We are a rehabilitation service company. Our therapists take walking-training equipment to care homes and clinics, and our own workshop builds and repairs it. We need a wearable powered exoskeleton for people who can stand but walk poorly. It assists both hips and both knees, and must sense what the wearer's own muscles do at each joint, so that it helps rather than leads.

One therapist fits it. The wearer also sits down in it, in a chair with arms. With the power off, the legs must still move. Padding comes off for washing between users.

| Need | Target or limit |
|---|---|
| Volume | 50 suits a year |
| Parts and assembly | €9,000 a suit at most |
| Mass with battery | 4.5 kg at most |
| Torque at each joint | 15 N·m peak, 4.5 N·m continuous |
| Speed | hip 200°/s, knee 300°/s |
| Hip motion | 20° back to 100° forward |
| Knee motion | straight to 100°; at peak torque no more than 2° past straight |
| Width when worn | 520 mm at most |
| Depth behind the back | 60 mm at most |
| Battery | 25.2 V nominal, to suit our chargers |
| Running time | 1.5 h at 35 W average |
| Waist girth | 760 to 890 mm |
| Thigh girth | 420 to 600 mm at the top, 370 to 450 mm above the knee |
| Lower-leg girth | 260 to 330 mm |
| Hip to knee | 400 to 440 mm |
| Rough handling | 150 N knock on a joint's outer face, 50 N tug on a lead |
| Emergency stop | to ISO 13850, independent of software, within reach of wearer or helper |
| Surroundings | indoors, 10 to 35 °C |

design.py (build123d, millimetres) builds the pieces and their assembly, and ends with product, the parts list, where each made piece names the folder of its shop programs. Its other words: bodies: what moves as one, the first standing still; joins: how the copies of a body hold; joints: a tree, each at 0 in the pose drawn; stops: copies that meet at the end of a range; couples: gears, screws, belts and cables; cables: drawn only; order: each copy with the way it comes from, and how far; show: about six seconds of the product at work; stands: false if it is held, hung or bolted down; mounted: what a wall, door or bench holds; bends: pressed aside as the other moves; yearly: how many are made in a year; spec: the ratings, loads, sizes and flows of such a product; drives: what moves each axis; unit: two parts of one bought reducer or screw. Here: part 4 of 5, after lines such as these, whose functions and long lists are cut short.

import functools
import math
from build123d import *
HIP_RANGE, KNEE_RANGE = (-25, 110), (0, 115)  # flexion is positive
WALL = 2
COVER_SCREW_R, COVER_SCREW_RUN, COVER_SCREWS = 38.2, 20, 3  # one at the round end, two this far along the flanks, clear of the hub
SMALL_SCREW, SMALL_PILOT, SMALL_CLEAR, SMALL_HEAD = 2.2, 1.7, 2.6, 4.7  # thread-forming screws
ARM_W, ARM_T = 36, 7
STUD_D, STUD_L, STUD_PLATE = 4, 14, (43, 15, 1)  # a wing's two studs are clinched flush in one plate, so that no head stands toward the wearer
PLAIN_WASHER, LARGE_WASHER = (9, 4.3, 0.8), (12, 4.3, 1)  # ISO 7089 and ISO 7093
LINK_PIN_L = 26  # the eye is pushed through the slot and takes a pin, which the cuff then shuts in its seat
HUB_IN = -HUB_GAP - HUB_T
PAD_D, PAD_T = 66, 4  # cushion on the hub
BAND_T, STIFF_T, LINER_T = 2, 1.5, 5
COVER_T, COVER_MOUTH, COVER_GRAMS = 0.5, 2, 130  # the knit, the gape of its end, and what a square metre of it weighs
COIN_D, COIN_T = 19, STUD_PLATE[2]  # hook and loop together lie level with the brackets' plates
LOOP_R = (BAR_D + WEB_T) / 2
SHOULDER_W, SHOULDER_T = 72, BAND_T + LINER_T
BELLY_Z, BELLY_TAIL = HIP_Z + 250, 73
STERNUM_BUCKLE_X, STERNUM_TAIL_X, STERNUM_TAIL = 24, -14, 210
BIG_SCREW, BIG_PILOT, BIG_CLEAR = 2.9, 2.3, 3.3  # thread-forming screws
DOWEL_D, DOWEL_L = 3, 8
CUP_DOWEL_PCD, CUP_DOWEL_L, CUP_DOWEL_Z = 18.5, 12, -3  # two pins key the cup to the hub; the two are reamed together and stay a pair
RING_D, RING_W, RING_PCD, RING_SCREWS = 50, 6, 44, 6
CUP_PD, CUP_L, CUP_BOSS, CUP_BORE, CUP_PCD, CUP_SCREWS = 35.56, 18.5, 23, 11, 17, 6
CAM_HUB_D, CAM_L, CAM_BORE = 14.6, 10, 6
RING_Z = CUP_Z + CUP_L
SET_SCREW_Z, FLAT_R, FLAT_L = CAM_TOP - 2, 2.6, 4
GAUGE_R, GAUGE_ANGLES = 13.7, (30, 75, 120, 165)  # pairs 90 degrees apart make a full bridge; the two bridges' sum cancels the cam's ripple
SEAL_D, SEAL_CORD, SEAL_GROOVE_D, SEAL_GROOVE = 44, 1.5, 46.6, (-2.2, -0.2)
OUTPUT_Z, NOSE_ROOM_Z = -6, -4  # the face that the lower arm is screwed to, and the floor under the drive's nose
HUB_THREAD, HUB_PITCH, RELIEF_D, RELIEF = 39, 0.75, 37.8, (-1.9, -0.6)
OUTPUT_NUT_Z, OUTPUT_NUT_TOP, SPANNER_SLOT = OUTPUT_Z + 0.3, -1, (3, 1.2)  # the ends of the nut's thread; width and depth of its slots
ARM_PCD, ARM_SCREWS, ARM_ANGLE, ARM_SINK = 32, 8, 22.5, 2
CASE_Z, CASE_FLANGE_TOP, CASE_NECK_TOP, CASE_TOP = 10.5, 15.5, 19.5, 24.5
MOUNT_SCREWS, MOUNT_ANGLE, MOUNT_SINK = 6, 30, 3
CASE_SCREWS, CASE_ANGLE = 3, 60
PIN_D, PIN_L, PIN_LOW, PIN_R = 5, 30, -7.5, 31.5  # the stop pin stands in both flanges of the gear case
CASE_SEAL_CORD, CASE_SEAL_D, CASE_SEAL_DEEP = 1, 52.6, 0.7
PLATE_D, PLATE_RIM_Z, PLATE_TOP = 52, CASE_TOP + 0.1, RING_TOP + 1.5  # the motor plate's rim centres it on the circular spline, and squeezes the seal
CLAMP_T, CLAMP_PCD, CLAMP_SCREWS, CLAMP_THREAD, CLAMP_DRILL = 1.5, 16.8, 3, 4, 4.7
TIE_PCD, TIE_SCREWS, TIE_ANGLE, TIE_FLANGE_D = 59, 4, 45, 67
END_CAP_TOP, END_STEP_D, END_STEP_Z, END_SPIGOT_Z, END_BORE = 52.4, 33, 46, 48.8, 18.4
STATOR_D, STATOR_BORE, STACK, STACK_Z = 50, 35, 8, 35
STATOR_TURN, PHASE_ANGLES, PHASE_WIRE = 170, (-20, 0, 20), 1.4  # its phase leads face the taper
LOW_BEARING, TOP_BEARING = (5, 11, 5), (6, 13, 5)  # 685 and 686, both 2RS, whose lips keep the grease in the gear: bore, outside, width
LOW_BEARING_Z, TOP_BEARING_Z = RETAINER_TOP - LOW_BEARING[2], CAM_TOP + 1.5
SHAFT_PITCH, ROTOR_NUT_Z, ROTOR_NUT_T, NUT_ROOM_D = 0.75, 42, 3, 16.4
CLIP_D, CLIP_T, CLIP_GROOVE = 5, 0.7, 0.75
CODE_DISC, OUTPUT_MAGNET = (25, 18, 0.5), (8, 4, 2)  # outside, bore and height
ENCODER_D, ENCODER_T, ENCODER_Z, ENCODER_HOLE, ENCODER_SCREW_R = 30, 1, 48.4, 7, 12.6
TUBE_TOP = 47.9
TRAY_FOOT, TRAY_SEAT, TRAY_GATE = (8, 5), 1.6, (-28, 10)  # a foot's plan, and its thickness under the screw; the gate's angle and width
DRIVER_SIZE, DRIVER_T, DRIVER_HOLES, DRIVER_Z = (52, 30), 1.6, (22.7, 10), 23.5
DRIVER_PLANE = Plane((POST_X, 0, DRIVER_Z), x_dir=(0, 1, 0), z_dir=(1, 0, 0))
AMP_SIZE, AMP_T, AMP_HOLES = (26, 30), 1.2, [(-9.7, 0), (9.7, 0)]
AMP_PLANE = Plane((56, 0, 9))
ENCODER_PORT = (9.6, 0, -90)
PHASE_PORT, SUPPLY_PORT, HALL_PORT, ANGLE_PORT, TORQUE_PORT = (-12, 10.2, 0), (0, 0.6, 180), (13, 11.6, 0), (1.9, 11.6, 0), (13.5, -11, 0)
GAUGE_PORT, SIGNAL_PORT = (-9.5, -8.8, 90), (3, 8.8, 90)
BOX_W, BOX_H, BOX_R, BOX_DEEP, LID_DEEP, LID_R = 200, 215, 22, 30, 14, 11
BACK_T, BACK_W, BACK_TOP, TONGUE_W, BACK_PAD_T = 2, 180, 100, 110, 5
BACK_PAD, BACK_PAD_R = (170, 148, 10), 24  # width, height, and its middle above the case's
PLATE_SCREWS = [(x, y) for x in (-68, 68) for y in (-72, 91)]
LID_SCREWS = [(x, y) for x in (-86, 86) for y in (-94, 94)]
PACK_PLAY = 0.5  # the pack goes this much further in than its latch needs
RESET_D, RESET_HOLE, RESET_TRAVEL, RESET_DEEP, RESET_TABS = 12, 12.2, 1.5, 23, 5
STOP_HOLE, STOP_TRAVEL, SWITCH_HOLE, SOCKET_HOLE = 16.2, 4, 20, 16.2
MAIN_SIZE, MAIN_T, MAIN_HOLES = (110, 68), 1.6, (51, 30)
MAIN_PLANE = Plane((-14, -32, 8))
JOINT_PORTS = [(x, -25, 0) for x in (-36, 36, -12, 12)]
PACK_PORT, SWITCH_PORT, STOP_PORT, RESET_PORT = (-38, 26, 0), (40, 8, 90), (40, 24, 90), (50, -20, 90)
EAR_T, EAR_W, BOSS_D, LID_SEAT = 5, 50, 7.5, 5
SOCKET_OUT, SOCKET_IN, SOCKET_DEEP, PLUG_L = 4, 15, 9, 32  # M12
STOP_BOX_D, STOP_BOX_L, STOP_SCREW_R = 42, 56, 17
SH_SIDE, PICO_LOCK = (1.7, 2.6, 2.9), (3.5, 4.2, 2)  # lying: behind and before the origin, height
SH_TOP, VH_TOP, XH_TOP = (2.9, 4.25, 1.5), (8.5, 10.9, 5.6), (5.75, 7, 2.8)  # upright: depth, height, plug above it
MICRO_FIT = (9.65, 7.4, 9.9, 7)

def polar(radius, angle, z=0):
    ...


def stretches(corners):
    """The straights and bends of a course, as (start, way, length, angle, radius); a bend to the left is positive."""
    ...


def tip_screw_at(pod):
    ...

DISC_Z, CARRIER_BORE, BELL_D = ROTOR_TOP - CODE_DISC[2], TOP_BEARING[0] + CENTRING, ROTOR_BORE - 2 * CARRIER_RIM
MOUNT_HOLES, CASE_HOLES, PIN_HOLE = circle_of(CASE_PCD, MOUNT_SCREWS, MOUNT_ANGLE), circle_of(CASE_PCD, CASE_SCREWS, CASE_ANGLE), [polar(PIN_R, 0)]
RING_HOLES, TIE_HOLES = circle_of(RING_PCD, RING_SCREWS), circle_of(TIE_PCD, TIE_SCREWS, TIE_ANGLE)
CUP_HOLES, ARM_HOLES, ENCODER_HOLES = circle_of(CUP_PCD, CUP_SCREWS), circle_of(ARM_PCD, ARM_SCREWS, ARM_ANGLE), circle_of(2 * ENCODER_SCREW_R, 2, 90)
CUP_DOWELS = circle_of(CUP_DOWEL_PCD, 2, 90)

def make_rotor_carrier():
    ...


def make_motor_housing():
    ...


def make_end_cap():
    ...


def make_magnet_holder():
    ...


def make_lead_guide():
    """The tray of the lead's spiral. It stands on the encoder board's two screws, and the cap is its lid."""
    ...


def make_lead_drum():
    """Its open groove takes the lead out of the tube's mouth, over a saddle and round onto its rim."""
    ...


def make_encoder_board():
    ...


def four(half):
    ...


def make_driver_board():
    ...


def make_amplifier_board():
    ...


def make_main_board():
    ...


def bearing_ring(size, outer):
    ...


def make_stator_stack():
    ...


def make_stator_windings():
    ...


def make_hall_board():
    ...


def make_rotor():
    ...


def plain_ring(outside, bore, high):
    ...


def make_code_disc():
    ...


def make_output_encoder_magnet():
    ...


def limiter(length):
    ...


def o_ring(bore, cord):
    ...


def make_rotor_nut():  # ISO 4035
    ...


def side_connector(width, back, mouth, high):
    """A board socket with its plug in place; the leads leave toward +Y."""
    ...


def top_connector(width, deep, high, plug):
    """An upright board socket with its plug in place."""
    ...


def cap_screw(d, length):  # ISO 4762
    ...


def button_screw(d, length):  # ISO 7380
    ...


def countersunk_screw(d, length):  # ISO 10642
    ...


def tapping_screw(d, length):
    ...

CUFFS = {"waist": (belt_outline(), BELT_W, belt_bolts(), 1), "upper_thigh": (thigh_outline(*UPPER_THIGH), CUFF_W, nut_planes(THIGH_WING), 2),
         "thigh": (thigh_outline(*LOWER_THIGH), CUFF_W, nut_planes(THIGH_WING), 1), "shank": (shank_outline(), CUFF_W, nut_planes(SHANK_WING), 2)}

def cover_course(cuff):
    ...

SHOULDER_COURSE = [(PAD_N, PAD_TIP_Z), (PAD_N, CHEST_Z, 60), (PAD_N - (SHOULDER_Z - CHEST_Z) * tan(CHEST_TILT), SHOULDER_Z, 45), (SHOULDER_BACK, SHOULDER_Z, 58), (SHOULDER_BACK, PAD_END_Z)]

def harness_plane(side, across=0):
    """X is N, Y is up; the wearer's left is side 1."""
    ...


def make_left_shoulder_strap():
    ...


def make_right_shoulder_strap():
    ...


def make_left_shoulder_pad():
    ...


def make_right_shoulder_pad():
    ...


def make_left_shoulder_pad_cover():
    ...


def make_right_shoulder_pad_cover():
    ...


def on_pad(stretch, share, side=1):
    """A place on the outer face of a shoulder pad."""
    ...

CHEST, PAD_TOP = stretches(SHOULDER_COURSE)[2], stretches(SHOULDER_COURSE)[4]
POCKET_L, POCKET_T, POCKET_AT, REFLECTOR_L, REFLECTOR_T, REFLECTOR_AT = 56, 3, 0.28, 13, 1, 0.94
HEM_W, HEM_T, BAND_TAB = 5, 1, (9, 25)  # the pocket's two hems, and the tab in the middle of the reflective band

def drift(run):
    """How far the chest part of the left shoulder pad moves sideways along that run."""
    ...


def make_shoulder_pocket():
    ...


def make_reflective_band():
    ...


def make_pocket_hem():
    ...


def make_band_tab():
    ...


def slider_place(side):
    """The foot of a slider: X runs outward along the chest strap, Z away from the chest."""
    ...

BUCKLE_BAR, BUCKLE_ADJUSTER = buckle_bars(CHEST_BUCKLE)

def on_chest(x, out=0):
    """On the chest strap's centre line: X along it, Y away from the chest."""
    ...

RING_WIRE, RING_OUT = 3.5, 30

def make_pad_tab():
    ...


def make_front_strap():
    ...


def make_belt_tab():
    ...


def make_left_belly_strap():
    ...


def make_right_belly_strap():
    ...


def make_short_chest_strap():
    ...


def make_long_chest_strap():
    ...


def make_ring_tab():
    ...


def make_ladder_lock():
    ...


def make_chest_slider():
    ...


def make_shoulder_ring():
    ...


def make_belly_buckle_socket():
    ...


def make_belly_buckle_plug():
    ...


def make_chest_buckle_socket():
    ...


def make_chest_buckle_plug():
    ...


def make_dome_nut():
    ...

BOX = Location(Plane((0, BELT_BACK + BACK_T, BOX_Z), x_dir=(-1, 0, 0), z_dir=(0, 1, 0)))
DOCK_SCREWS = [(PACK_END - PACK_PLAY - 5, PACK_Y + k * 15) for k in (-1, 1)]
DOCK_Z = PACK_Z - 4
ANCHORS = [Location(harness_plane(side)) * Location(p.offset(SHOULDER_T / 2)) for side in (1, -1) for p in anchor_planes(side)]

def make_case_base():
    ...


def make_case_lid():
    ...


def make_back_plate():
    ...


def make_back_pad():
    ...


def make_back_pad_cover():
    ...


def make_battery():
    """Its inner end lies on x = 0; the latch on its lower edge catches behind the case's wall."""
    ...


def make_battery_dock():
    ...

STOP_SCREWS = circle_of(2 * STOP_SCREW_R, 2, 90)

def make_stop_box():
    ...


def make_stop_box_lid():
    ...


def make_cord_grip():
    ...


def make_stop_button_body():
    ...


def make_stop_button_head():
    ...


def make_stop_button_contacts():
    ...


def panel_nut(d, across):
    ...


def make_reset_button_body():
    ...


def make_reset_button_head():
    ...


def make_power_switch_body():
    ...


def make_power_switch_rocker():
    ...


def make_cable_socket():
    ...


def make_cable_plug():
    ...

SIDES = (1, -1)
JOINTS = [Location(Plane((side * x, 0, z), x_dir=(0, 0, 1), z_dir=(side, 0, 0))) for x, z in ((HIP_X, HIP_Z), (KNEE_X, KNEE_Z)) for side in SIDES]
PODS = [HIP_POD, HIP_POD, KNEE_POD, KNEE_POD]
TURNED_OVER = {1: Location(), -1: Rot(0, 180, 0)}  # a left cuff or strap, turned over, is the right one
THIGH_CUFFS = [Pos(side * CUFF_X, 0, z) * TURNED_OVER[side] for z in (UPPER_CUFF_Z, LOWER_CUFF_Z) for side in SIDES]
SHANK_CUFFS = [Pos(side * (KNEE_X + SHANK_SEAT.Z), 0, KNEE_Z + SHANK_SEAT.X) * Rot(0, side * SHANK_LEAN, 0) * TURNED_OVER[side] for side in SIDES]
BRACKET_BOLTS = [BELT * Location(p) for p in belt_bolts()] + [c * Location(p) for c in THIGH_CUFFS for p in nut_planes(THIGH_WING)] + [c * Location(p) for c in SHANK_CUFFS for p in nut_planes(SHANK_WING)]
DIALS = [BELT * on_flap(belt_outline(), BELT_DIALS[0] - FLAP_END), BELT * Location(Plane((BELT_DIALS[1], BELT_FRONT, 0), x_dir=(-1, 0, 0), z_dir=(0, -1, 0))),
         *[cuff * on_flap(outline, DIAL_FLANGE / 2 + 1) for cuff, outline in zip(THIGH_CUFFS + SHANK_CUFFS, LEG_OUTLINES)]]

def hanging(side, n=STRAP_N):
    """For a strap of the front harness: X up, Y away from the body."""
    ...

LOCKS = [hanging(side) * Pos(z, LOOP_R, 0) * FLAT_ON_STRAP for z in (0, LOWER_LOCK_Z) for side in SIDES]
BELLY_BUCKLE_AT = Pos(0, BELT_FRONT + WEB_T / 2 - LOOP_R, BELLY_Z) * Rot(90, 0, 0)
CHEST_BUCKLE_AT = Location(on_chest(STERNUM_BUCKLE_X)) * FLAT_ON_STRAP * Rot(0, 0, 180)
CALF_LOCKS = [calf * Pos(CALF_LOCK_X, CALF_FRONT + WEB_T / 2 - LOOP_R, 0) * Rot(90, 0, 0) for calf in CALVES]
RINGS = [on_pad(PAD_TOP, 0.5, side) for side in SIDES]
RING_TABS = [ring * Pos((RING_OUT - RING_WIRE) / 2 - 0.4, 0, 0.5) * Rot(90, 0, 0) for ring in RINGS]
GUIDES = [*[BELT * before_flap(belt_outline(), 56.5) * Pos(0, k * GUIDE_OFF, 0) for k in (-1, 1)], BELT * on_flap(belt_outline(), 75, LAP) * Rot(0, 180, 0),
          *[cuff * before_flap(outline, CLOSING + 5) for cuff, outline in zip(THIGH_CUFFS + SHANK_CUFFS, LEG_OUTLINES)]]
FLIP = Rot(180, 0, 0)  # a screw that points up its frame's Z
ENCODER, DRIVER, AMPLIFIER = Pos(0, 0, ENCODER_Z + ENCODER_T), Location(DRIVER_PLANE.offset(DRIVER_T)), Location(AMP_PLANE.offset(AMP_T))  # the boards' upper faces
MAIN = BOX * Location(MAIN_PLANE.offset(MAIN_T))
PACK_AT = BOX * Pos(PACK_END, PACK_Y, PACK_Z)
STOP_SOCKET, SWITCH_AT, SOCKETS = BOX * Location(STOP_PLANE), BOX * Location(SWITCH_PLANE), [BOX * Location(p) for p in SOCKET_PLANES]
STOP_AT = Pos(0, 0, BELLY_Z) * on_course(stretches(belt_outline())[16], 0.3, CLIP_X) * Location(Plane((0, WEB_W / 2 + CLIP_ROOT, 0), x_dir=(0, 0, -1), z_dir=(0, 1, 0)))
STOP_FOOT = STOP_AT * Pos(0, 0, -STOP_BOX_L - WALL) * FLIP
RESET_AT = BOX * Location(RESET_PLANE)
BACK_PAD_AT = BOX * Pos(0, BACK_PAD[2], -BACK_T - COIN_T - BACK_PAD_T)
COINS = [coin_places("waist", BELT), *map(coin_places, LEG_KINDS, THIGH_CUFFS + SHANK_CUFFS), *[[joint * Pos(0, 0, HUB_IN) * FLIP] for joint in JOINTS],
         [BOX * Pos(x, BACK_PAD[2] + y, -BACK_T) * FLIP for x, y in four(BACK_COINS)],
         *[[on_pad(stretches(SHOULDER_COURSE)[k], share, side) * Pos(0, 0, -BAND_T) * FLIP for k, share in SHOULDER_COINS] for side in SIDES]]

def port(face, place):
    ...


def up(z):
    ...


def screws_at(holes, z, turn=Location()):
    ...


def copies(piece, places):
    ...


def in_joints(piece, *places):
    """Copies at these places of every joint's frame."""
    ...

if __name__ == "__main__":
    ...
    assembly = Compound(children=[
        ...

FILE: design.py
        *in_joints(button_screw(3, 12), *screws_at(RING_HOLES, PLATE_TOP)),  # Ring screw
        *in_joints(o_ring(RING_D, CASE_SEAL_CORD), up((CASE_TOP - CASE_SEAL_DEEP + PLATE_RIM_Z) / 2)),  # Case seal
        *in_joints(make_rotor_carrier()),  # Rotor carrier
        *in_joints(make_rotor(), up(STACK_Z)),  # Rotor
        *in_joints(bearing_ring(TOP_BEARING, True), up(TOP_BEARING_Z)),  # Motor bearing outer ring
        *in_joints(bearing_ring(TOP_BEARING, False), up(TOP_BEARING_Z)),  # Motor bearing inner ring
        *in_joints(make_rotor_nut(), up(ROTOR_NUT_Z)),  # Rotor nut
        *in_joints(make_motor_housing()),  # Motor housing
        *in_joints(make_stator_stack(), up(STACK_Z) * Rot(0, 0, STATOR_TURN)),  # Stator
        *in_joints(make_stator_windings(), up(STACK_Z) * Rot(0, 0, STATOR_TURN)),  # Stator windings
        *in_joints(make_hall_board(), up(STACK_Z) * Rot(0, 0, STATOR_TURN)),  # Hall board
        *in_joints(make_end_cap()),  # End cap
        *in_joints(countersunk_screw(3, 35), *screws_at(TIE_HOLES, END_CAP_TOP)),  # Tie screw
        *in_joints(make_code_disc(), up(DISC_Z)),  # Code disc
        *in_joints(make_magnet_holder()),  # Magnet holder
        *in_joints(make_output_encoder_magnet(), up(TUBE_TOP - OUTPUT_MAGNET[2])),  # Output encoder magnet
        *in_joints(cap_screw(3, 12), *screws_at(MOUNT_HOLES, MOUNT_SINK, FLIP)),  # Mount screw
        *in_joints(button_screw(3, 10), *screws_at(ARM_HOLES, HUB_IN + ARM_SINK, FLIP)),  # Arm screw
        *in_joints(limiter(ARM_T - MOUNT_SINK), *screws_at(MOUNT_HOLES, MOUNT_SINK)),  # Mount limiter
        *in_joints(limiter(OUTPUT_Z - HUB_IN - ARM_SINK), *screws_at(ARM_HOLES, HUB_IN + ARM_SINK)),  # Arm limiter

        *in_joints(make_encoder_board(), up(ENCODER_Z)),  # Encoder board
        *in_joints(side_connector(10, *SH_SIDE), port(ENCODER, ENCODER_PORT)),  # Encoder connector
        *in_joints(make_lead_guide()),  # Lead guide
        *in_joints(make_lead_drum()),  # Lead drum
        *in_joints(cap_screw(2, 5), *screws_at(ENCODER_HOLES, ENCODER_Z + ENCODER_T + TRAY_SEAT)),  # Encoder screw
        *in_joints(make_driver_board(), Location(DRIVER_PLANE)),  # Driver board
        *in_joints(side_connector(12, *PICO_LOCK), port(DRIVER, PHASE_PORT)),  # Phase connector
        *in_joints(side_connector(12, *PICO_LOCK), port(DRIVER, SUPPLY_PORT)),  # Supply connector
        *in_joints(side_connector(8, *SH_SIDE), port(DRIVER, HALL_PORT)),  # Hall connector
        *in_joints(side_connector(10, *SH_SIDE), port(DRIVER, ANGLE_PORT)),  # Angle connector
        *in_joints(top_connector(8, *SH_TOP), port(DRIVER, TORQUE_PORT)),  # Torque connector
        *in_joints(tapping_screw(SMALL_SCREW, 6.5), *[DRIVER * Pos(*hole) for hole in four(DRIVER_HOLES)]),  # Driver screw
        *in_joints(make_amplifier_board(), Location(AMP_PLANE)),  # Amplifier board
        *in_joints(top_connector(9, *SH_TOP), port(AMPLIFIER, GAUGE_PORT)),  # Gauge connector
        *in_joints(top_connector(8, *SH_TOP), port(AMPLIFIER, SIGNAL_PORT)),  # Signal connector
        *in_joints(tapping_screw(SMALL_SCREW, 6.5), *[AMPLIFIER * Pos(*hole) for hole in AMP_HOLES]),  # Amplifier screw

        BOX * up(-BACK_T) * make_back_plate(),  # Back plate-1
        BACK_PAD_AT * up(COVER_T) * make_back_pad(),  # Back pad-1
        BACK_PAD_AT * make_back_pad_cover(),  # Back pad cover-1
        BOX * make_case_base(),  # Case base-1
        BOX * up(BOX_DEEP) * make_case_lid(),  # Case lid-1
        *copies(tapping_screw(BIG_SCREW, 9.5), [BOX * place for place in screws_at(PLATE_SCREWS, -BACK_T, FLIP)]),  # Plate screw
        *copies(tapping_screw(BIG_SCREW, 13), [BOX * place for place in screws_at(LID_SCREWS, BOX_DEEP + LID_SEAT)]),  # Lid screw
        BOX * Location(MAIN_PLANE) * make_main_board(),  # Main board-1
        *copies(top_connector(*MICRO_FIT), [port(MAIN, place) for place in JOINT_PORTS]),  # Joint connector
        port(MAIN, PACK_PORT) * top_connector(11.8, *VH_TOP),  # Battery connector-1
        port(MAIN, SWITCH_PORT) * top_connector(7.9, *VH_TOP),  # Switch connector-1
        port(MAIN, STOP_PORT) * top_connector(12.4, *XH_TOP),  # Stop connector-1
        port(MAIN, RESET_PORT) * top_connector(7.4, *XH_TOP),  # Reset connector-1
        *copies(tapping_screw(BIG_SCREW, 8), [MAIN * Pos(*hole) for hole in four(MAIN_HOLES)]),  # Main board screw
        PACK_AT * make_battery(),  # Battery-1
        PACK_AT * Pos(-PACK_PLAY, 0) * make_battery_dock(),  # Battery dock-1
        *copies(tapping_screw(BIG_SCREW, 9.5), [BOX * place for place in screws_at(DOCK_SCREWS, DOCK_Z + 2)]),  # Dock screw
        STOP_AT * make_stop_box(),  # Stop box-1
        STOP_AT * up(-STOP_BOX_L) * make_stop_box_lid(),  # Stop box lid-1
        *copies(tapping_screw(SMALL_SCREW, 9.5), [STOP_FOOT * Pos(hole) for hole in STOP_SCREWS]),  # Stop box screw
        STOP_FOOT * make_cord_grip(),  # Cord grip-1
        STOP_SOCKET * make_cable_socket(),  # Stop socket-1
        STOP_SOCKET * up(SOCKET_OUT) * make_cable_plug(),  # Stop plug-1
        STOP_AT * make_stop_button_body(),  # Stop button body-1
        STOP_AT * make_stop_button_head(),  # Stop button head-1
        STOP_AT * make_stop_button_contacts(),  # Stop button contacts-1
        SWITCH_AT * make_power_switch_body(),  # Power switch body-1
        SWITCH_AT * make_power_switch_rocker(),  # Power switch rocker-1
        *copies(make_cable_socket(), SOCKETS),  # Cable socket
        *copies(panel_nut(16, 19), [socket * up(-WALL - 3) for socket in (*SOCKETS, STOP_SOCKET)]),  # Socket nut
        STOP_AT * up(-WALL - 3) * panel_nut(16, 19),  # Stop button nut-1
        RESET_AT * make_reset_button_body(),  # Reset button body-1
        RESET_AT * make_reset_button_head(),  # Reset button head-1
        RESET_AT * up(-WALL - 3) * panel_nut(RESET_D, 14),  # Reset button nut-1
        *copies(make_cable_plug(), [socket * up(SOCKET_OUT) for socket in SOCKETS]),  # Cable plug

        Location(harness_plane(1)) * make_left_shoulder_strap(),  # Left shoulder strap-1
        Location(harness_plane(-1)) * make_right_shoulder_strap(),  # Right shoulder strap-1
        Location(harness_plane(1)) * make_left_shoulder_pad(),  # Left shoulder pad-1
        Location(harness_plane(-1)) * make_right_shoulder_pad(),  # Right shoulder pad-1
        Location(harness_plane(1)) * make_left_shoulder_pad_cover(),  # Left shoulder pad cover-1
        Location(harness_plane(-1)) * make_right_shoulder_pad_cover(),  # Right shoulder pad cover-1
        *copies(plain_ring(*LARGE_WASHER), [anchor * up(-BAND_T) * FLIP for anchor in ANCHORS]),  # Anchor washer
        *copies(button_screw(4, 12), [anchor * up(-BAND_T - LARGE_WASHER[2]) * FLIP for anchor in ANCHORS]),  # Anchor screw
        *copies(make_dome_nut(), [anchor * up(EAR_T) for anchor in ANCHORS]),  # Anchor nut
        on_pad(CHEST, POCKET_AT) * make_shoulder_pocket(),  # Shoulder pocket-1
        on_pad(CHEST, REFLECTOR_AT) * make_reflective_band(),  # Reflective band-1
        *copies(make_pocket_hem(), [on_pad(CHEST, POCKET_AT) * Pos(x, -drift(x), POCKET_T) for x in ((HEM_W - POCKET_L) / 2, (POCKET_L - HEM_W) / 2)]),  # Pocket hem
        on_pad(CHEST, REFLECTOR_AT) * up(REFLECTOR_T) * make_band_tab(),  # Band tab-1
        *copies(make_shoulder_ring(), [ring * up(RING_WIRE / 2) for ring in RINGS]),  # Shoulder ring
        *copies(make_ring_tab(), RING_TABS),  # Ring tab
        *copies(make_pad_tab(), map(hanging, SIDES)),  # Pad tab
        *copies(make_front_strap(), map(hanging, SIDES)),  # Front strap
        *copies(make_belt_tab(), map(hanging, SIDES)),  # Belt tab
        *copies(make_ladder_lock(), LOCKS + CALF_LOCKS),  # Ladder lock
        up(BELLY_Z) * make_left_belly_strap(),  # Left belly strap-1
        up(BELLY_Z) * TURNED_OVER[-1] * make_right_belly_strap(),  # Right belly strap-1
        BELLY_BUCKLE_AT * make_belly_buckle_socket(),  # Belly buckle socket-1
        BELLY_BUCKLE_AT * make_belly_buckle_plug(),  # Belly buckle plug-1
        *copies(make_chest_slider(), [Location(slider_place(side)) for side in SIDES]),  # Chest slider
        Location(on_chest(STERNUM_BUCKLE_X + BUCKLE_BAR, -LOOP_R)) * make_short_chest_strap(),  # Short chest strap-1
        Location(on_chest(0, -LOOP_R)) * make_long_chest_strap(),  # Long chest strap-1
        CHEST_BUCKLE_AT * make_chest_buckle_socket(),  # Chest buckle socket-1
        CHEST_BUCKLE_AT * make_chest_buckle_plug(),  # Chest buckle plug-1
    ])


# The product

AXES = ["left hip", "right hip", "left knee", "right knee"]
UPPER = ["torso", "torso", "left thigh", "right thigh"]
LOWER = ["left thigh", "right thigh", "left shank", "right shank"]
UPPER_ARMS = ["Waist arm-1", "Waist arm-2", "Knee arm-1", "Knee arm-2"]
LOWER_ARMS = ["Left thigh arm-1", "Right thigh arm-1", "Left shank arm-1", "Right shank arm-1"]
COVERS = ["Left hip cover-1", "Right hip cover-1", "Left knee cover-1", "Right knee cover-1"]
TIP_SCREWS = ["Tip screw-1", "Tip screw-2", "Knee tip screw-1", "Knee tip screw-2"]
PER_JOINT = {"Cover screw": COVER_SCREWS, "Strain gauge pair": len(GAUGE_ANGLES), "Cup screw": CUP_SCREWS, "Case screw": CASE_SCREWS, "Set screw": 2, "Ring screw": RING_SCREWS, "Clamp screw": CLAMP_SCREWS,
             "Tie screw": TIE_SCREWS, "Mount screw": MOUNT_SCREWS, "Mount limiter": MOUNT_SCREWS, "Arm screw": ARM_SCREWS, "Arm limiter": ARM_SCREWS, "Encoder screw": 2, "Driver screw": 4, "Amplifier screw": 2,
             "Stop plate": 2, "Stop buffer": 2, "Cup dowel": len(CUP_DOWELS)}
STATOR_SIDE = ["Cap", "Cover screw", "Cable sleeve", "Bearing housing", "Output seal", "Output bearing outer ring", "Gear case", "Case screw", "Stop pin", "Motor dowel", "Circular spline", "Motor plate", "Ring screw",
               "Case seal", "Motor bearing outer ring", "Bearing clamp", "Clamp screw", "Motor housing", "Stator", "Stator windings", "Hall board", "End cap", "Tie screw", "Mount screw", "Mount limiter",
               "Encoder board", "Encoder connector", "Lead guide", "Encoder screw", "Driver board", "Phase connector", "Supply connector", "Hall connector", "Angle connector", "Torque connector", "Driver screw",
               "Amplifier board", "Gauge connector", "Signal connector", "Amplifier screw"]
OUTPUT_SIDE = ["Output bearing inner ring", "Output hub", "Hub dowel", "Output nut", "Hub plug", "Flexspline", "Strain gauge pair", "Cup retainer", "Guard tube", "Lead bush", "Gauge terminal", "Cam bearing outer ring",
               "Cup screw", "Cup dowel", "Magnet holder", "Output encoder magnet", "Lead drum", "Arm screw", "Arm limiter", "Stop plate", "Stop buffer"]
ROTOR_SIDE = ["Rotor shaft", "Wave generator", "Shaft clip", "Set screw", "Rotor carrier", "Rotor", "Rotor nut", "Cam bearing inner ring", "Motor bearing inner ring", "Code disc"]
DRIVER_PORTS = ["Phase connector", "Supply connector", "Hall connector", "Angle connector", "Torque connector"]
# the cuffs in the order of their brackets: kind, number, link, frame
LEG_CUFFS = [(kind, s + 1, LOWER[s + 2 * (kind == "Shank")], (THIGH_CUFFS + SHANK_CUFFS)[2 * n + s]) for n, kind in enumerate(("Upper thigh", "Thigh", "Shank")) for s in (0, 1)]
CALF_STRAPS = ["Left calf strap-1", "Right calf strap-1"]
SHOULDERS = ["Left shoulder strap-1", "Right shoulder strap-1"]
BELLY_STRAPS = ["Left belly strap-1", "Right belly strap-1"]
DIAL_LINKS = ["torso", "torso", *[cuff[2] for cuff in LEG_CUFFS]]
# the pads in the order of their coins: kind, number, link, and what they stick on
PADS = [("Waist", 1, "torso", "Waist stiffener-1"), *[(kind, number, link, f"{kind} stiffener-{number}") for kind, number, link, _ in LEG_CUFFS],
        *[("Joint", k + 1, LOWER[k], LOWER_ARMS[k]) for k in range(4)], ("Back", 1, "torso", "Back plate-1"),
        *[(f"{side} shoulder", 1, "torso", shoulder) for side, shoulder in zip(("Left", "Right"), SHOULDERS)]]


def numbered(name, count, first=1):
    return [f"{name}-{first + n}" for n in range(count)]


def of(k, *names):
    """The copies of these pieces in joint k, counted from 0."""
    return [copy for name in names for copy in numbered(name, PER_JOINT.get(name, 1), k * PER_JOINT.get(name, 1) + 1)]


def bolts_of(bracket_number):
    return [numbered(name, 4, 4 * bracket_number + 1) for name in ("Bracket sleeve", "Bracket stud", "Nut washer", "Bracket nut")] + [numbered("Bracket plate", 2, 2 * bracket_number + 1)]


def of_cuff(n):
    kind, number = LEG_CUFFS[n][:2]
    return [f"{kind} band-{number}", f"{kind} stiffener-{number}", f"Dial base-{n + 3}", f"Lace guide-{n + 4}"]


def of_pad(n):
    """Its foam, its cover and its coins."""
    kind, number = PADS[n][:2]
    return [f"{kind} pad-{number}", f"{kind} pad cover-{number}", *numbered("Hook and loop coin", len(COINS[n]), sum(map(len, COINS[:n])) + 1)]


def listed(vector):
    return [round(v, 3) + 0 for v in vector]


def pointing(place, way=(0, 0, 1)):
    return listed(Plane(place).from_local_coords(way) - place.position)


def made(name, material, finish, **more):
    return {name: {"folder": name.lower().replace(" ", "_"), "material": material, "finish": finish, **more}}


def sold(name, bought, material=None, finish=None, grams=None, **more):
    return {name: {key: value for key, value in dict(bought=bought, material=material, finish=finish, grams=grams, **more).items() if value is not None}}


def knitted(name, width, length):
    return sold(name, f"knitted polyester tube, {width} flat, {COVER_GRAMS} g/m2, by the metre", "fabric", CLOTH, round(2 * (width + LINER_T) * length * COVER_GRAMS / 1e6, 1))


def thread(male, d, pitch, start, end):
    return {"male": male, "d": d, "pitch": pitch, "from": list(start), "to": list(end)}


WHITE, GREEN, YELLOW, BLACK, CLOTH = "#f4f3ee paint", "#7cc79f paint", "#f2c500 paint", "black plastic", "#1b1b1c fabric"
ALLOY, STRONG_ALLOY = "aluminium 6061-T6", "aluminium 7075-T6"
REDUCER = "strain wave reducer, cup component set 14, 50 to 1, 5.4 N m, with two pin holes in the cup's boss, left for reaming"
MOTOR = "frameless torque motor 50 x 8, bore 26, 0.25 N m, wound for 3250 rpm at 25.2 V, Hall sensors"
ROLLER_BEARING = "crossed roller bearing 40 x 51 x 5"
DIAL = "lace tightening dial 27 mm with spool and ratchet, sew-on base"
STOP_BUTTON = "emergency stop button 16 mm, 30 mm head, twist release, 2 NC"
RESET_BUTTON = "panel push button 12 mm, momentary, flush, 2 A"
POWER_SWITCH = "round rocker switch, hole 20, on-off, 10 A 250 V"

PIECES = [
    *[made(name, "PA12", WHITE) for name in ("Waist arm", "Knee arm", "Left thigh arm", "Right thigh arm", "Left shank arm", "Right shank arm",
                                             "Left hip cover", "Right hip cover", "Left knee cover", "Right knee cover", "Case base", "Case lid")],
    made("Cap", "PA12", GREEN),
    *[made(name, "PA12", YELLOW) for name in ("Stop box", "Stop box lid")],
    *[made(name, "PA12", "white plastic") for name in ("Lead guide", "Lead drum")],
    *[made(name, ALLOY, "aluminium") for name in ("Bearing housing", "Gear case", "Motor plate", "Rotor carrier", "Motor housing", "End cap")],
    made("Output hub", STRONG_ALLOY, "aluminium", threads=[thread(True, HUB_THREAD, HUB_PITCH, (0, 0, OUTPUT_Z), (0, 0, RELIEF[0]))]),
    made("Output nut", STRONG_ALLOY, "aluminium", threads=[thread(False, HUB_THREAD, HUB_PITCH, (0, 0, OUTPUT_NUT_Z), (0, 0, OUTPUT_NUT_TOP))]),
    made("Cup retainer", STRONG_ALLOY, "aluminium"),  # it takes the full pull of the cup's screws
    *[made(name, "aluminium 5052-H32", "aluminium") for name in ("Bearing clamp", "Bracket plate")],
    made("Stop plate", ALLOY, "aluminium"),
    made("Rotor shaft", "stainless steel 303", "stainless steel"),
    made("Guard tube", "stainless steel 304", "stainless steel"),
    made("Magnet holder", "PA6", "white plastic"),
    *[made(name, "rubber NBR", "black rubber") for name in ("Lead bush", "Hub plug", "Stop buffer")],
    *[made(name, "FR4", "green") for name in ("Encoder board", "Driver board", "Amplifier board", "Main board")],
    *[made(name, "PP", BLACK) for name in ("Waist stiffener", "Upper thigh stiffener", "Thigh stiffener", "Shank stiffener", "Back plate")],
    *[made(name, "foam", "black foam") for name in ("Waist pad", "Upper thigh pad", "Thigh pad", "Shank pad", "Joint pad", "Back pad", "Left shoulder pad", "Right shoulder pad")],
    *[made(name, "fabric", CLOTH) for name in ("Waist band", "Upper thigh band", "Thigh band", "Shank band", "Thigh link", "Link tab", "Left calf strap", "Right calf strap", "Cable loop",
                                               "Left shoulder strap", "Right shoulder strap", "Shoulder pocket", "Ring tab", "Pad tab", "Front strap", "Belt tab", "Left belly strap", "Right belly strap",
                                               "Short chest strap", "Long chest strap", "Pocket hem", "Band tab")],
    made("Reflective band", "fabric", "#d8d8dc fabric"),
    sold("Circular spline", REDUCER, "cast iron", "grey steel", 45),
    sold("Flexspline", REDUCER, "alloy steel", "bright steel", 18),
    sold("Wave generator", REDUCER, "bearing steel", "bright steel", 27,
         threads=[thread(False, 3, 0.5, listed(polar(CAM_BORE / 2, a, SET_SCREW_Z - RING_Z)), listed(polar(CAM_HUB_D / 2, a, SET_SCREW_Z - RING_Z))) for a in (0, -90)]),
    sold("Stator", MOTOR, "laminated silicon steel", "steel", 39.6),
    sold("Stator windings", MOTOR, "copper, potted", "copper", 43),
    sold("Hall board", "commutation board with three Hall sensors, 5 mA each, and a 10k thermistor on the winding, for a stator of 50 with 20 poles", "glass-epoxy board", "green", 1.2),
    sold("Rotor", MOTOR, "steel ring with neodymium magnets", "nickel", 32.5),
    sold("Output bearing outer ring", ROLLER_BEARING, "bearing steel", "bright steel", 12),
    sold("Output bearing inner ring", ROLLER_BEARING, "bearing steel", "bright steel", 15),
    *[sold(f"Cam bearing {ring} ring", "BEARING 685") for ring in ("outer", "inner")],
    *[sold(f"Motor bearing {ring} ring", "BEARING 686") for ring in ("outer", "inner")],
    sold("Rotor nut", f"ISO4035 M{TOP_BEARING[0]}x{SHAFT_PITCH}"),
    sold("Output seal", f"ORING {SEAL_D}x{SEAL_CORD}"),
    sold("Case seal", f"ORING {RING_D}x{CASE_SEAL_CORD}"),
    sold("Shaft clip", f"DIN6799 {CLIP_D}"),
    sold("Stop pin", f"hardened dowel pin {PIN_D} m6 x {PIN_L}, steel, ISO 8734", "hardened steel, 60 HRC", "ground steel", 4.62),
    sold("Cup dowel", f"hardened dowel pin {DOWEL_D} m6 x {CUP_DOWEL_L}, steel, ISO 8734", "hardened steel, 60 HRC", "ground steel", 0.66),
    *[sold(name, f"ISO2338 {DOWEL_D}x{DOWEL_L}") for name in ("Hub dowel", "Motor dowel")],
    sold("Link pin", f"ISO2338 {DOWEL_D}x{LINK_PIN_L}"),
    sold("Strain gauge pair", "foil strain gauge, crossed pair, 350 ohm, grid 1.5 mm", "constantan on polyimide", "copper", 0.01),
    sold("Gauge terminal", "bondable solder terminal strip for strain gauges, 6 pads", "copper on polyimide", "copper", 0.01),
    sold("Code disc", "reflective code disc 25 x 18 x 0.5, 212 lines an inch at radius 11", "aluminium", "aluminium", 0.32),
    sold("Output encoder magnet", "ring magnet 8 x 4 x 2, N35H, magnetised across", "neodymium", "nickel", 0.57),
    *[sold(name, f"knurled compression limiter for M3, 4.6 x {length}, heat-set", "brass", "brass", grams) for name, length, grams in (("Mount limiter", 4, 0.29), ("Arm limiter", 3, 0.22))],
    sold("Anchor washer", "large or penny washer ISO7093 M4, 12 x 1, zinc steel", "mild steel", "zinc steel", 0.77),
    sold("Nut washer", "ISO7089 M4", finish=WHITE),
    sold("Bracket sleeve", "knurled compression limiter for M4, 7 x 4.3 x 8, heat-set", "aluminium", "aluminium", 0.52),
    sold("Cable sleeve", "right-angle strain relief sleeve for cable 5, PUR", "TPU", "black rubber", 2.5),
    *[sold(name, "JST SH connector, 8 pins, side entry, with its plug, 1 A", "PA6", "ivory plastic", 0.19) for name in ("Encoder connector", "Angle connector")],
    sold("Hall connector", "JST SH connector, 6 pins, side entry, with its plug, 1 A", "PA6", "ivory plastic", 0.15),
    *[sold(name, "JST SH connector, 6 pins, top entry, with its plug, 1 A", "PA6", "ivory plastic", 0.15) for name in ("Torque connector", "Signal connector")],
    sold("Gauge connector", "JST SH connector, 7 pins, top entry, with its plug, 1 A", "PA6", "ivory plastic", 0.17),
    *[sold(name, "Pico-Lock 2.0 connector, 4 pins, with its locking plug, 6.5 A", "PA6", BLACK, 0.35) for name in ("Phase connector", "Supply connector")],
    sold("Joint connector", "Micro-Fit 3.0 connector, 4 pins, upright, with its locking plug, 8.5 A", "PA6", BLACK, 1.6),
    sold("Battery connector", "JST VH connector, 3 pins, with its locking plug, 10 A", "PA6", "ivory plastic", 1.8),
    sold("Switch connector", "JST VH connector, 2 pins, with its locking plug, 10 A", "PA6", "ivory plastic", 1.2),
    sold("Stop connector", "JST XH connector, 4 pins, with its plug, 3 A", "PA6", "ivory plastic", 0.9),
    sold("Reset connector", "JST XH connector, 2 pins, with its plug, 3 A", "PA6", "ivory plastic", 0.5),
    sold("Battery", "lithium-ion battery pack 25.2 V 60 Wh 15 A, 7 cells 18650, keyed, with protection board, thermistor and a 6 N latch", "PC-ABS", "dark grey plastic", 380),
    sold("Battery dock", "battery blade connector, 3 blades, pitch 6, 15 A", "PA6", BLACK, 4),
    sold("Stop button body", STOP_BUTTON, "pa6", "yellow plastic", 5, threads=[thread(True, 16, 1, (0, 0, -9.5), (0, 0, -0.5))]),
    sold("Stop button head", STOP_BUTTON, "pa6", "red plastic", 6),
    sold("Stop button contacts", STOP_BUTTON, "pa6", "grey plastic", 5),
    sold("Reset button body", RESET_BUTTON, "pa6", BLACK, 2.5, threads=[thread(True, RESET_D, 0.75, (0, 0, -12), (0, 0, 0))]),
    sold("Reset button head", RESET_BUTTON, "pa6", "blue plastic", 0.2),
    sold("Power switch body", POWER_SWITCH, "pa6", BLACK, 4.1),
    sold("Power switch rocker", POWER_SWITCH, "pc", BLACK, 1.6),
    # the stop box's plug is coded B, so that it can't be changed with a joint's
    *[sold(name, f"circular connector M12 {code}, 4 pins, panel, front mount, plastic shell, 250 V, 4 A", "PA6", BLACK, 6,
           threads=[thread(True, 16, 1.5, (0, 0, -SOCKET_IN), (0, 0, 0)), thread(False, 12, 1, (0, 0, SOCKET_OUT - SOCKET_DEEP), (0, 0, SOCKET_OUT))]) for name, code in (("Cable socket", "A"), ("Stop socket", "B"))],
    *[sold(name, f"panel nut M{d} x {pitch}", "PA6", BLACK, grams, threads=[thread(False, d, pitch, (0, 0, 0), (0, 0, 3))])
      for name, d, pitch, grams in (("Socket nut", 16, 1.5, 0.5), ("Stop button nut", 16, 1, 0.5), ("Reset button nut", RESET_D, 0.75, 0.2))],
    *[sold(name, f"circular cable plug M12 {code}, 4 pins, straight, moulded on, 250 V, 4 A", "PA6", BLACK, 9, threads=[thread(True, 12, 1, (0, 0, 1 - SOCKET_DEEP), (0, 0, 0))])
      for name, code in (("Cable plug", "A"), ("Stop plug", "B"))],
    sold("Cord grip", "snap-in cord bushing in two hinged halves, for a cord of 5 in a hole of 10 with flats", "pa6", BLACK, 0.95),
    sold("Dial base", DIAL, "PA6", BLACK, 4),
    sold("Dial knob", DIAL, "PA6", "#2a2a2c plastic", 3.5),

    *[knitted(f"{cuff.replace('_', ' ').capitalize()} pad cover", CUFFS[cuff][1], sum(stretch[2] for stretch in stretches(cover_course(cuff)))) for cuff in CUFFS],
    knitted("Joint pad cover", PAD_D, PAD_D),
    knitted("Back pad cover", BACK_PAD[1], BACK_PAD[0]),
    *[knitted(f"{side} shoulder pad cover", SHOULDER_W, sum(stretch[2] for stretch in stretches(SHOULDER_COURSE))) for side in ("Left", "Right")],
    sold("Hook and loop coin", f"woven hook-and-loop coins {COIN_D}, low profile, a pair", "fabric", CLOTH, 0.16),
    sold("Lace guide", "sew-on lace guide 26 mm, open", "PA6", BLACK, 0.8),
    sold("Ladder lock", "ladder lock for 25 mm webbing", "acetal (POM)", BLACK, 3),
    sold("Link lock", "ladder lock for 20 mm webbing", "acetal (POM)", BLACK, 2.5),
    sold("Strap keeper", "strap keeper for 25 mm webbing", "acetal (POM)", BLACK, 3),
    sold("Chest slider", "sew-on chest strap slider for 20 mm webbing", "acetal (POM)", BLACK, 2.5),
    sold("Shoulder ring", "ring 30 x 3.5", "acetal (POM)", BLACK, 1.1),
    *[sold(f"Belly buckle {half}", "side-release buckle for 25 mm webbing", "acetal (POM)", BLACK, 4.5) for half in ("socket", "plug")],
    *[sold(f"Chest buckle {half}", "side-release buckle for 20 mm webbing", "acetal (POM)", BLACK, 2.8) for half in ("socket", "plug")],
    *[sold(name, "DIN1587 M4", finish=WHITE) for name in ("Bracket nut", "Anchor nut")],
    *[sold(name, size) for name, size in {
        "Bracket stud": f"STUD M{STUD_D}x{STUD_L}", "Anchor screw": "ISO7380 M4x12", "Cup screw": "ISO4762 M3x16", "Case screw": "ISO4762 M3x8", "Mount screw": "ISO4762 M3x12", "Ring screw": "ISO7380 M3x12",
        "Arm screw": "ISO7380 M3x10", "Tie screw": "ISO10642 M3x35", "Set screw": "ISO4026 M3x4", "Encoder screw": "ISO4762 M2x5", "Clamp screw": "ISO10642 M2x5",
        "Cover screw": "TAPPING 2.2x13", "Tip screw": "TAPPING 2.2x6.5", "Knee tip screw": "TAPPING 2.2x13",
        "Driver screw": "TAPPING 2.2x6.5", "Amplifier screw": "TAPPING 2.2x6.5", "Calf strap screw": "TAPPING 2.9x8", "Main board screw": "TAPPING 2.9x8", "Plate screw": "TAPPING 2.9x9.5",
        "Dock screw": "TAPPING 2.9x9.5", "Stop box screw": "TAPPING 2.2x9.5", "Lid screw": "TAPPING 2.9x13"}.items()],
]


def bodies():
    found = {name: [] for name in ("torso", *LOWER)}
    for k, axis in enumerate(AXES):
        found[UPPER[k]] += [UPPER_ARMS[k], COVERS[k], TIP_SCREWS[k], *of(k, *STATOR_SIDE)]
        found[LOWER[k]] += [LOWER_ARMS[k], *of(k, *OUTPUT_SIDE)]
        found[f"{axis} rotor"] = of(k, *ROTOR_SIDE)
    for n, cuff in enumerate(LEG_CUFFS):
        found[cuff[2]] += of_cuff(n) + sum(bolts_of(n + 2), [])
    for n, pad in enumerate(PADS):
        found[pad[2]] += of_pad(n)
    for s in (0, 1):
        found[LOWER[s]] += [*of(s, "Thigh link", "Link tab", "Link lock"), *numbered("Link pin", 2, 2 * s + 1), f"Cable loop-{s + 3}"]
        found[LOWER[2 + s]] += [CALF_STRAPS[s], f"Ladder lock-{s + 5}", *of(s, "Strap keeper", "Calf strap screw")]
    return {**found, **{f"dial {n + 1}": [f"Dial knob-{n + 1}"] for n in range(len(DIALS))}, "stop button": ["Stop button head-1"], "reset button": ["Reset button head-1"], "power switch": ["Power switch rocker-1"]}


def joined(kind, base, *others):
    return [[other, base, kind] for other in others]


def joins():
    found = []
    for k in range(4):
        for kind, base, *others in (("glue", "Flexspline", "Strain gauge pair"), ("glue", "Cup retainer", "Guard tube", "Lead bush"), ("glue", "Lead bush", "Gauge terminal"), ("glue", "Motor housing", "Stator"),
                                    ("glue", "Stator windings", "Hall board"), ("glue", "Rotor carrier", "Rotor", "Code disc"), ("press", "Gear case", "Stop pin", "Motor dowel"),
                                    ("press", "Output hub", "Hub dowel", "Cup dowel", "Hub plug"), ("press", "Cup retainer", "Cam bearing outer ring"),
                                    ("glue", "Magnet holder", "Guard tube", "Output encoder magnet", "Lead drum"),
                                    ("solder", "Encoder board", "Encoder connector"), ("solder", "Driver board", *DRIVER_PORTS), ("solder", "Amplifier board", "Gauge connector", "Signal connector")):
            found += joined(kind, *of(k, base, *others))
        found += joined("snap", COVERS[k], *of(k, "Cap")) + joined("glue", LOWER_ARMS[k], *of(k, "Stop plate", "Stop buffer"))
        found += joined("press", UPPER_ARMS[k], *of(k, "Mount limiter")) + joined("press", LOWER_ARMS[k], *of(k, "Arm limiter"))
    for n, arm in enumerate(UPPER_ARMS[:2] + LOWER_ARMS[:2] + UPPER_ARMS[2:] + LOWER_ARMS[2:]):
        sleeves, studs, *_, plates = bolts_of(n)
        found += joined("press", arm, *sleeves) + joined("press", plates[0], *studs[:2]) + joined("press", plates[1], *studs[2:])
    for n in range(len(LEG_CUFFS)):
        found += joined("sew", *of_cuff(n))
    for n, (kind, _, _, base) in enumerate(PADS):  # a pad parts from the suit between the halves of its coins
        foam, knit, *coins = of_pad(n)
        found += joined("sew", knit, foam, *coins) + joined("glue" if kind == "Joint" else "sew", base, *coins)
    for s, shoulder in enumerate(SHOULDERS):
        found += joined("sew", *of(s, "Upper thigh band"), f"Cable loop-{s + 3}") + joined("sew", *of(s, "Link tab", "Link lock")) + joined("tie", *of(s, "Link lock", "Thigh link"))
        found += joined("sew", CALF_STRAPS[s], f"Ladder lock-{s + 5}", *of(s, "Strap keeper"))  # one end is sewn round the lock's last bar; the other is pinched by its nose
        found += joined("sew", shoulder, *of(s, "Pad tab", "Ring tab", "Chest slider")) + joined("sew", *of(s, "Ring tab", "Shoulder ring"))
        for lock, fixed, running in ((s + 1, "Pad tab", "Front strap"), (s + 3, "Front strap", "Belt tab")):
            found += joined("sew", f"Ladder lock-{lock}", *of(s, fixed)) + joined("tie", f"Ladder lock-{lock}", *of(s, running))
    return [*found,
            *joined("sew", "Waist band-1", "Waist stiffener-1", "Back plate-1", *numbered("Dial base", 2), *numbered("Lace guide", 3), *numbered("Cable loop", 2), *numbered("Belt tab", 2)),
            *joined("sew", "Back plate-1", *BELLY_STRAPS),
            *joined("sew", "Left shoulder strap-1", "Shoulder pocket-1", "Reflective band-1"),
            *joined("sew", "Shoulder pocket-1", *numbered("Pocket hem", 2)), *joined("sew", "Reflective band-1", "Band tab-1"),
            *joined("tie", "Belly buckle plug-1", BELLY_STRAPS[0]), *joined("sew", BELLY_STRAPS[1], "Belly buckle socket-1"),
            *joined("sew", "Short chest strap-1", "Chest slider-1", "Chest buckle socket-1"), *joined("sew", "Long chest strap-1", "Chest slider-2"), *joined("tie", "Chest buckle plug-1", "Long chest strap-1"),
            *joined("snap", BELLY_STRAPS[1], "Stop box-1"), *joined("snap", "Stop box lid-1", "Cord grip-1"),
            *joined("solder", "Main board-1", *numbered("Joint connector", 4), "Battery connector-1", "Switch connector-1", "Stop connector-1", "Reset connector-1"),
            *joined("snap", "Case base-1", "Battery-1", "Power switch body-1")]


def joints():
    found = []
    for k, name in enumerate(AXES):
        line = {"type": "hinge", "on": UPPER[k], "at": listed(JOINTS[k].position), "axis": [-1 if k < 2 else 1, 0, 0]}
        found += [{"name": name, "moves": LOWER[k], **line, "range": list(HIP_RANGE if k < 2 else KNEE_RANGE)}, {"name": f"{name} rotor", "moves": f"{name} rotor", **line}]
    for n, dial in enumerate(DIALS, 1):
        found.append({"name": f"dial {n}", "type": "hinge", "on": DIAL_LINKS[n - 1], "moves": f"dial {n}", "at": listed(dial.position), "axis": pointing(dial), "holds_by": [f"Dial base-{n}", f"Dial knob-{n}"]})
    return [*found,
            {"name": "stop button", "type": "slide", "on": "torso", "moves": "stop button", "at": listed(STOP_AT.position), "axis": pointing(STOP_AT, (0, 0, -1)), "range": [0, STOP_TRAVEL],
             "holds_by": ["Stop button body-1", "Stop button head-1"]},
            {"name": "reset button", "type": "slide", "on": "torso", "moves": "reset button", "at": listed(RESET_AT.position), "axis": pointing(RESET_AT, (0, 0, -1)), "range": [0, RESET_TRAVEL],
             "holds_by": ["Reset button body-1", "Reset button head-1"]},
            {"name": "power switch", "type": "hinge", "on": "torso", "moves": "power switch", "at": listed(SWITCH_AT.position), "axis": pointing(SWITCH_AT, (-1, 0, 0)), "range": [0, 20],
             "holds_by": ["Power switch body-1", "Power switch rocker-1"]}]


# Order of assembly

OUT, IN, ALONG = (0, 0, 1), (0, 0, -1), (1, 0, 0)


def put(what, place=Location(), way=OUT, travel=60):
    """A step: these copies come from that way of the frame."""
    return {"put": [what] if isinstance(what, str) else what, "from": pointing(place, way), "travel": travel}


def laid(what, how="wound"):
    return {"put": [what] if isinstance(what, str) else what, "in_place": how}


def group(name, first, *steps):
    return {"group": name, "steps": [{"put": [first] if isinstance(first, str) else first}, *steps]}


def unit_steps(k):
    """One joint with its two arms, built on the bench."""
    def fit(names, way=OUT, travel=70):
        names = [names] if isinstance(names, str) else names
        return put([copy for name in names for copy in ([f"{name} {k + 1}"] if name[0] == "@" else of(k, name))], JOINTS[k], way, travel)

    def aside(name, first, *steps):
        return group(f"{name} {k + 1}", of(k, *([first] if isinstance(first, str) else first)), *steps)

    set_screws = of(k, "Set screw")
    return [aside("cup", "Flexspline", fit("Strain gauge pair", IN)),
            aside("retainer", "Cup retainer", fit("Lead bush", IN), fit("Gauge terminal", IN), fit("Guard tube"), fit(["Cam bearing outer ring", "Cam bearing inner ring"])),
            aside("hub", "Output hub", fit("Hub dowel", IN), fit("Cup dowel"), fit(["Output bearing outer ring", "Output bearing inner ring"], IN)),
            aside("case", "Gear case", fit("Stop pin", IN), fit("Motor dowel")),
            aside("cam", "Rotor shaft", fit("Wave generator", IN), fit("Shaft clip", (-1, 0, 0)), put(set_screws[0], JOINTS[k], ALONG), put(set_screws[1], JOINTS[k], (0, -1, 0))),
            aside("plate", "Motor plate", fit(["Motor bearing outer ring", "Motor bearing inner ring"]), fit("Bearing clamp"), fit("Clamp screw")),
            aside("rotor", "Rotor carrier", fit("Rotor"), fit("Code disc")),
            aside("magnet", "Magnet holder", fit("Output encoder magnet", IN)),
            aside("stator", "Motor housing", fit(["Stator", "Stator windings"], IN), fit("Hall board")),
            aside("encoder", "Encoder board", fit("Encoder connector")),
            aside("driver", "Driver board", fit(DRIVER_PORTS, ALONG)),
            aside("amplifier", "Amplifier board", fit(["Gauge connector", "Signal connector"])),
            # the gauges' lead goes in last: its bare end down the tube, to be soldered through the hub's bore; then it is laid in the drum's groove and wound into the tray
            aside("drive", "Bearing housing", fit("Output seal"), fit("@hub"), fit("Output nut", IN), fit("@cup"), fit("@retainer"), fit("Cup screw", IN), fit("@case"), fit("Case screw", IN),
                  fit("Circular spline"), fit("Case seal"), fit("@cam"), fit("@plate"), fit("Ring screw"), fit("@rotor"), fit("Rotor nut"), fit("@magnet"),
                  fit("@stator"), fit("End cap"), fit("Tie screw"), fit("@encoder"), fit("Lead guide"), fit("Encoder screw"), fit("Lead drum"), fit("Hub plug", IN)),
            group(f"lower arm {k + 1}", LOWER_ARMS[k], fit("Arm limiter", IN), fit("Stop plate"), fit("Stop buffer"), *coin_steps(len(LEG_CUFFS) + 1 + k)),
            group(AXES[k], UPPER_ARMS[k], fit("Mount limiter"), fit("@drive"), fit("Mount screw", IN), fit("@amplifier"), fit("Amplifier screw"), fit("@driver"), fit("Driver screw", ALONG, 20), fit("Cable sleeve"),
                  fit("@lower arm", IN), fit("Arm screw", IN), put(COVERS[k], JOINTS[k]), fit("Cover screw", IN), put(TIP_SCREWS[k], JOINTS[k] * tip_screw_at(PODS[k])), fit("Cap"))]


def bolted(bracket_number):
    (sleeves, studs, washers, nuts, plates), steps = bolts_of(bracket_number), []
    for wing, plate in zip((0, 2), plates):
        bolt, pair = BRACKET_BOLTS[4 * bracket_number + wing], slice(wing, wing + 2)
        steps += [put(sleeves[pair], bolt, OUT, 20), put(f"@{plate.lower()}", bolt, IN, 20), put(washers[pair], bolt, OUT, 20), put(nuts[pair], bolt, OUT, 20)]
    return steps


def plate_steps():
    return [group(f"bracket plate-{n + 1}", f"Bracket plate-{n + 1}", put(numbered("Bracket stud", 2, 2 * n + 1), bolt, IN, 20)) for n, bolt in enumerate(BRACKET_BOLTS[::2])]


def dial_steps(n, way=OUT):
    return [put([f"Dial base-{n + 1}", f"Dial knob-{n + 1}"], DIALS[n], way, 20)]


def cuff_steps(n):
    band, stiffener, _, guide = of_cuff(n)
    return group(f"cuff {n + 1}", stiffener, *coin_steps(n + 1), laid(band), *dial_steps(n + 2), put(guide, GUIDES[n + 3], travel=10))


def coin_steps(n):
    return [put(coin, place, OUT, 3) for coin, place in zip(of_pad(n)[2:], COINS[n])]


def pad_steps(n):
    """A pad is sewn on the bench, with the loop halves of its coins, and is only pressed into the suit."""
    foam, knit, *_ = of_pad(n)
    return [group(foam.lower(), foam, laid(knit, "threaded")), laid(f"@{foam.lower()}")]


def case_steps():
    return [group("main board", "Main board-1", put([*numbered("Joint connector", 4), "Battery connector-1", "Switch connector-1", "Stop connector-1", "Reset connector-1"], BOX)),
            group("main unit", "Case base-1", put("Battery dock-1", BOX), put(numbered("Dock screw", 2), BOX), put("@main board", BOX), put(numbered("Main board screw", 4), BOX),
                  put("Stop socket-1", STOP_SOCKET), put("Socket nut-5", STOP_SOCKET, IN, 16), put(["Reset button body-1", "Reset button head-1"], RESET_AT), put("Reset button nut-1", RESET_AT, IN, 22),
                  put(["Power switch body-1", "Power switch rocker-1"], SWITCH_AT), put(numbered("Cable socket", 4), SOCKETS[0]), put(numbered("Socket nut", 4), SOCKETS[0], IN, 16),
                  put("Case lid-1", BOX), put(numbered("Lid screw", 4), BOX)),
            group("stop box", "Stop box-1", put(["Stop button body-1", "Stop button head-1"], STOP_AT), put("Stop button nut-1", STOP_FOOT), put("Stop button contacts-1", STOP_FOOT),
                  put("Stop box lid-1", STOP_FOOT), put(numbered("Stop box screw", 2), STOP_FOOT), put("Cord grip-1", STOP_FOOT))]


def harness_steps():
    steps = [put("Back plate-1", BOX), *coin_steps(len(PADS) - 3), put("@main unit", BOX), put(numbered("Plate screw", 4), BOX, IN, 20)]
    for s, shoulder in enumerate(SHOULDERS):
        anchor, front = ANCHORS[2 * s], hanging(SIDES[s])
        steps += [put(shoulder, anchor, IN, 15), *coin_steps(len(PADS) - 2 + s), *[put(numbered(name, 2, 2 * s + 1), anchor, IN, 20) for name in ("Anchor washer", "Anchor screw")], put(numbered("Anchor nut", 2, 2 * s + 1), anchor, OUT, 20),
                  put(of(s, "Shoulder ring"), RINGS[s]), put(of(s, "Ring tab"), RINGS[s]), put(of(s, "Chest slider"), Location(slider_place(SIDES[s]))),
                  laid(of(s, "Pad tab"), "threaded"), put(f"Ladder lock-{s + 1}", front, (0, 1, 0)), laid(of(s, "Belt tab"), "threaded"), put(f"Ladder lock-{s + 3}", front, (0, 1, 0)), laid(of(s, "Front strap"), "threaded")]
    return [*steps, put(["Shoulder pocket-1", "Reflective band-1"], on_pad(CHEST, POCKET_AT)), put([*numbered("Pocket hem", 2), "Band tab-1"], on_pad(CHEST, POCKET_AT)),
            put(["Belly buckle socket-1", "Belly buckle plug-1"], BELLY_BUCKLE_AT), laid(BELLY_STRAPS, "threaded"),
            put(["Chest buckle socket-1", "Chest buckle plug-1"], CHEST_BUCKLE_AT), laid(["Short chest strap-1", "Long chest strap-1"], "threaded")]


def order():
    steps = [step for k in range(4) for step in unit_steps(k)] + [cuff_steps(n) for n in range(len(LEG_CUFFS))] + plate_steps() + case_steps()
    steps += [group(f"link {s + 1}", of(s, "Link lock"), laid(of(s, "Link tab")), laid(of(s, "Thigh link"), "threaded")) for s in (0, 1)]  # all its seams are sewn on the bench
    steps += [{"put": ["Waist stiffener-1"]}, *coin_steps(0), laid("Waist band-1"), *dial_steps(0), *dial_steps(1, ALONG), put(numbered("Lace guide", 2), GUIDES[0], travel=10),
              put("Lace guide-3"), laid(numbered("Cable loop", 2))]
    steps += harness_steps()
    for s in (0, 1):
        joint = JOINTS[s]
        steps += [put(f"@{AXES[s]}", joint), *bolted(s), put(f"@{AXES[s + 2]}", joint), put(f"@link {s + 1}", joint, OUT, 20), put(numbered("Link pin", 2, 2 * s + 1), joint, IN, 10),
                  {"put": [f"@cuff {s + 1}"], "path": [pointing(joint, (0, 0, -BAND_T - 1)), pointing(joint, (-70, 0, -4))]}, *bolted(s + 2), laid(f"Cable loop-{s + 3}"),
                  put(f"@cuff {s + 3}", joint, IN, 10), *bolted(s + 4), put(f"@cuff {s + 5}", SHANK_CUFFS[s], (-1, 0, 0), 15), *bolted(s + 6),
                  laid(CALF_STRAPS[s]), put(of(s, "Calf strap screw"), joint), *[{"put": [fitting], "along": CALF_STRAPS[s]} for fitting in (f"Ladder lock-{s + 5}", *of(s, "Strap keeper"))]]
    steps += [step for n in range(len(PADS)) for step in pad_steps(n)]
    return [*steps, put(numbered("Cable plug", 4), SOCKETS[0], travel=15), put("@stop box", travel=50), put("Stop plug-1", STOP_SOCKET, travel=15), put("Battery-1", BOX, ALONG, 150)]


# Cables. Each point is a place and the way that the cable runs there.

def run(body, frame, *points):
    return [[body, listed(Plane(frame).from_local_coords(point)), pointing(frame, Vector(way).normalized())] for point, way in points]


def cable(d, colour, *runs):
    return {"d": d, "finish": f"{colour} rubber", "through": sum(runs, [])}
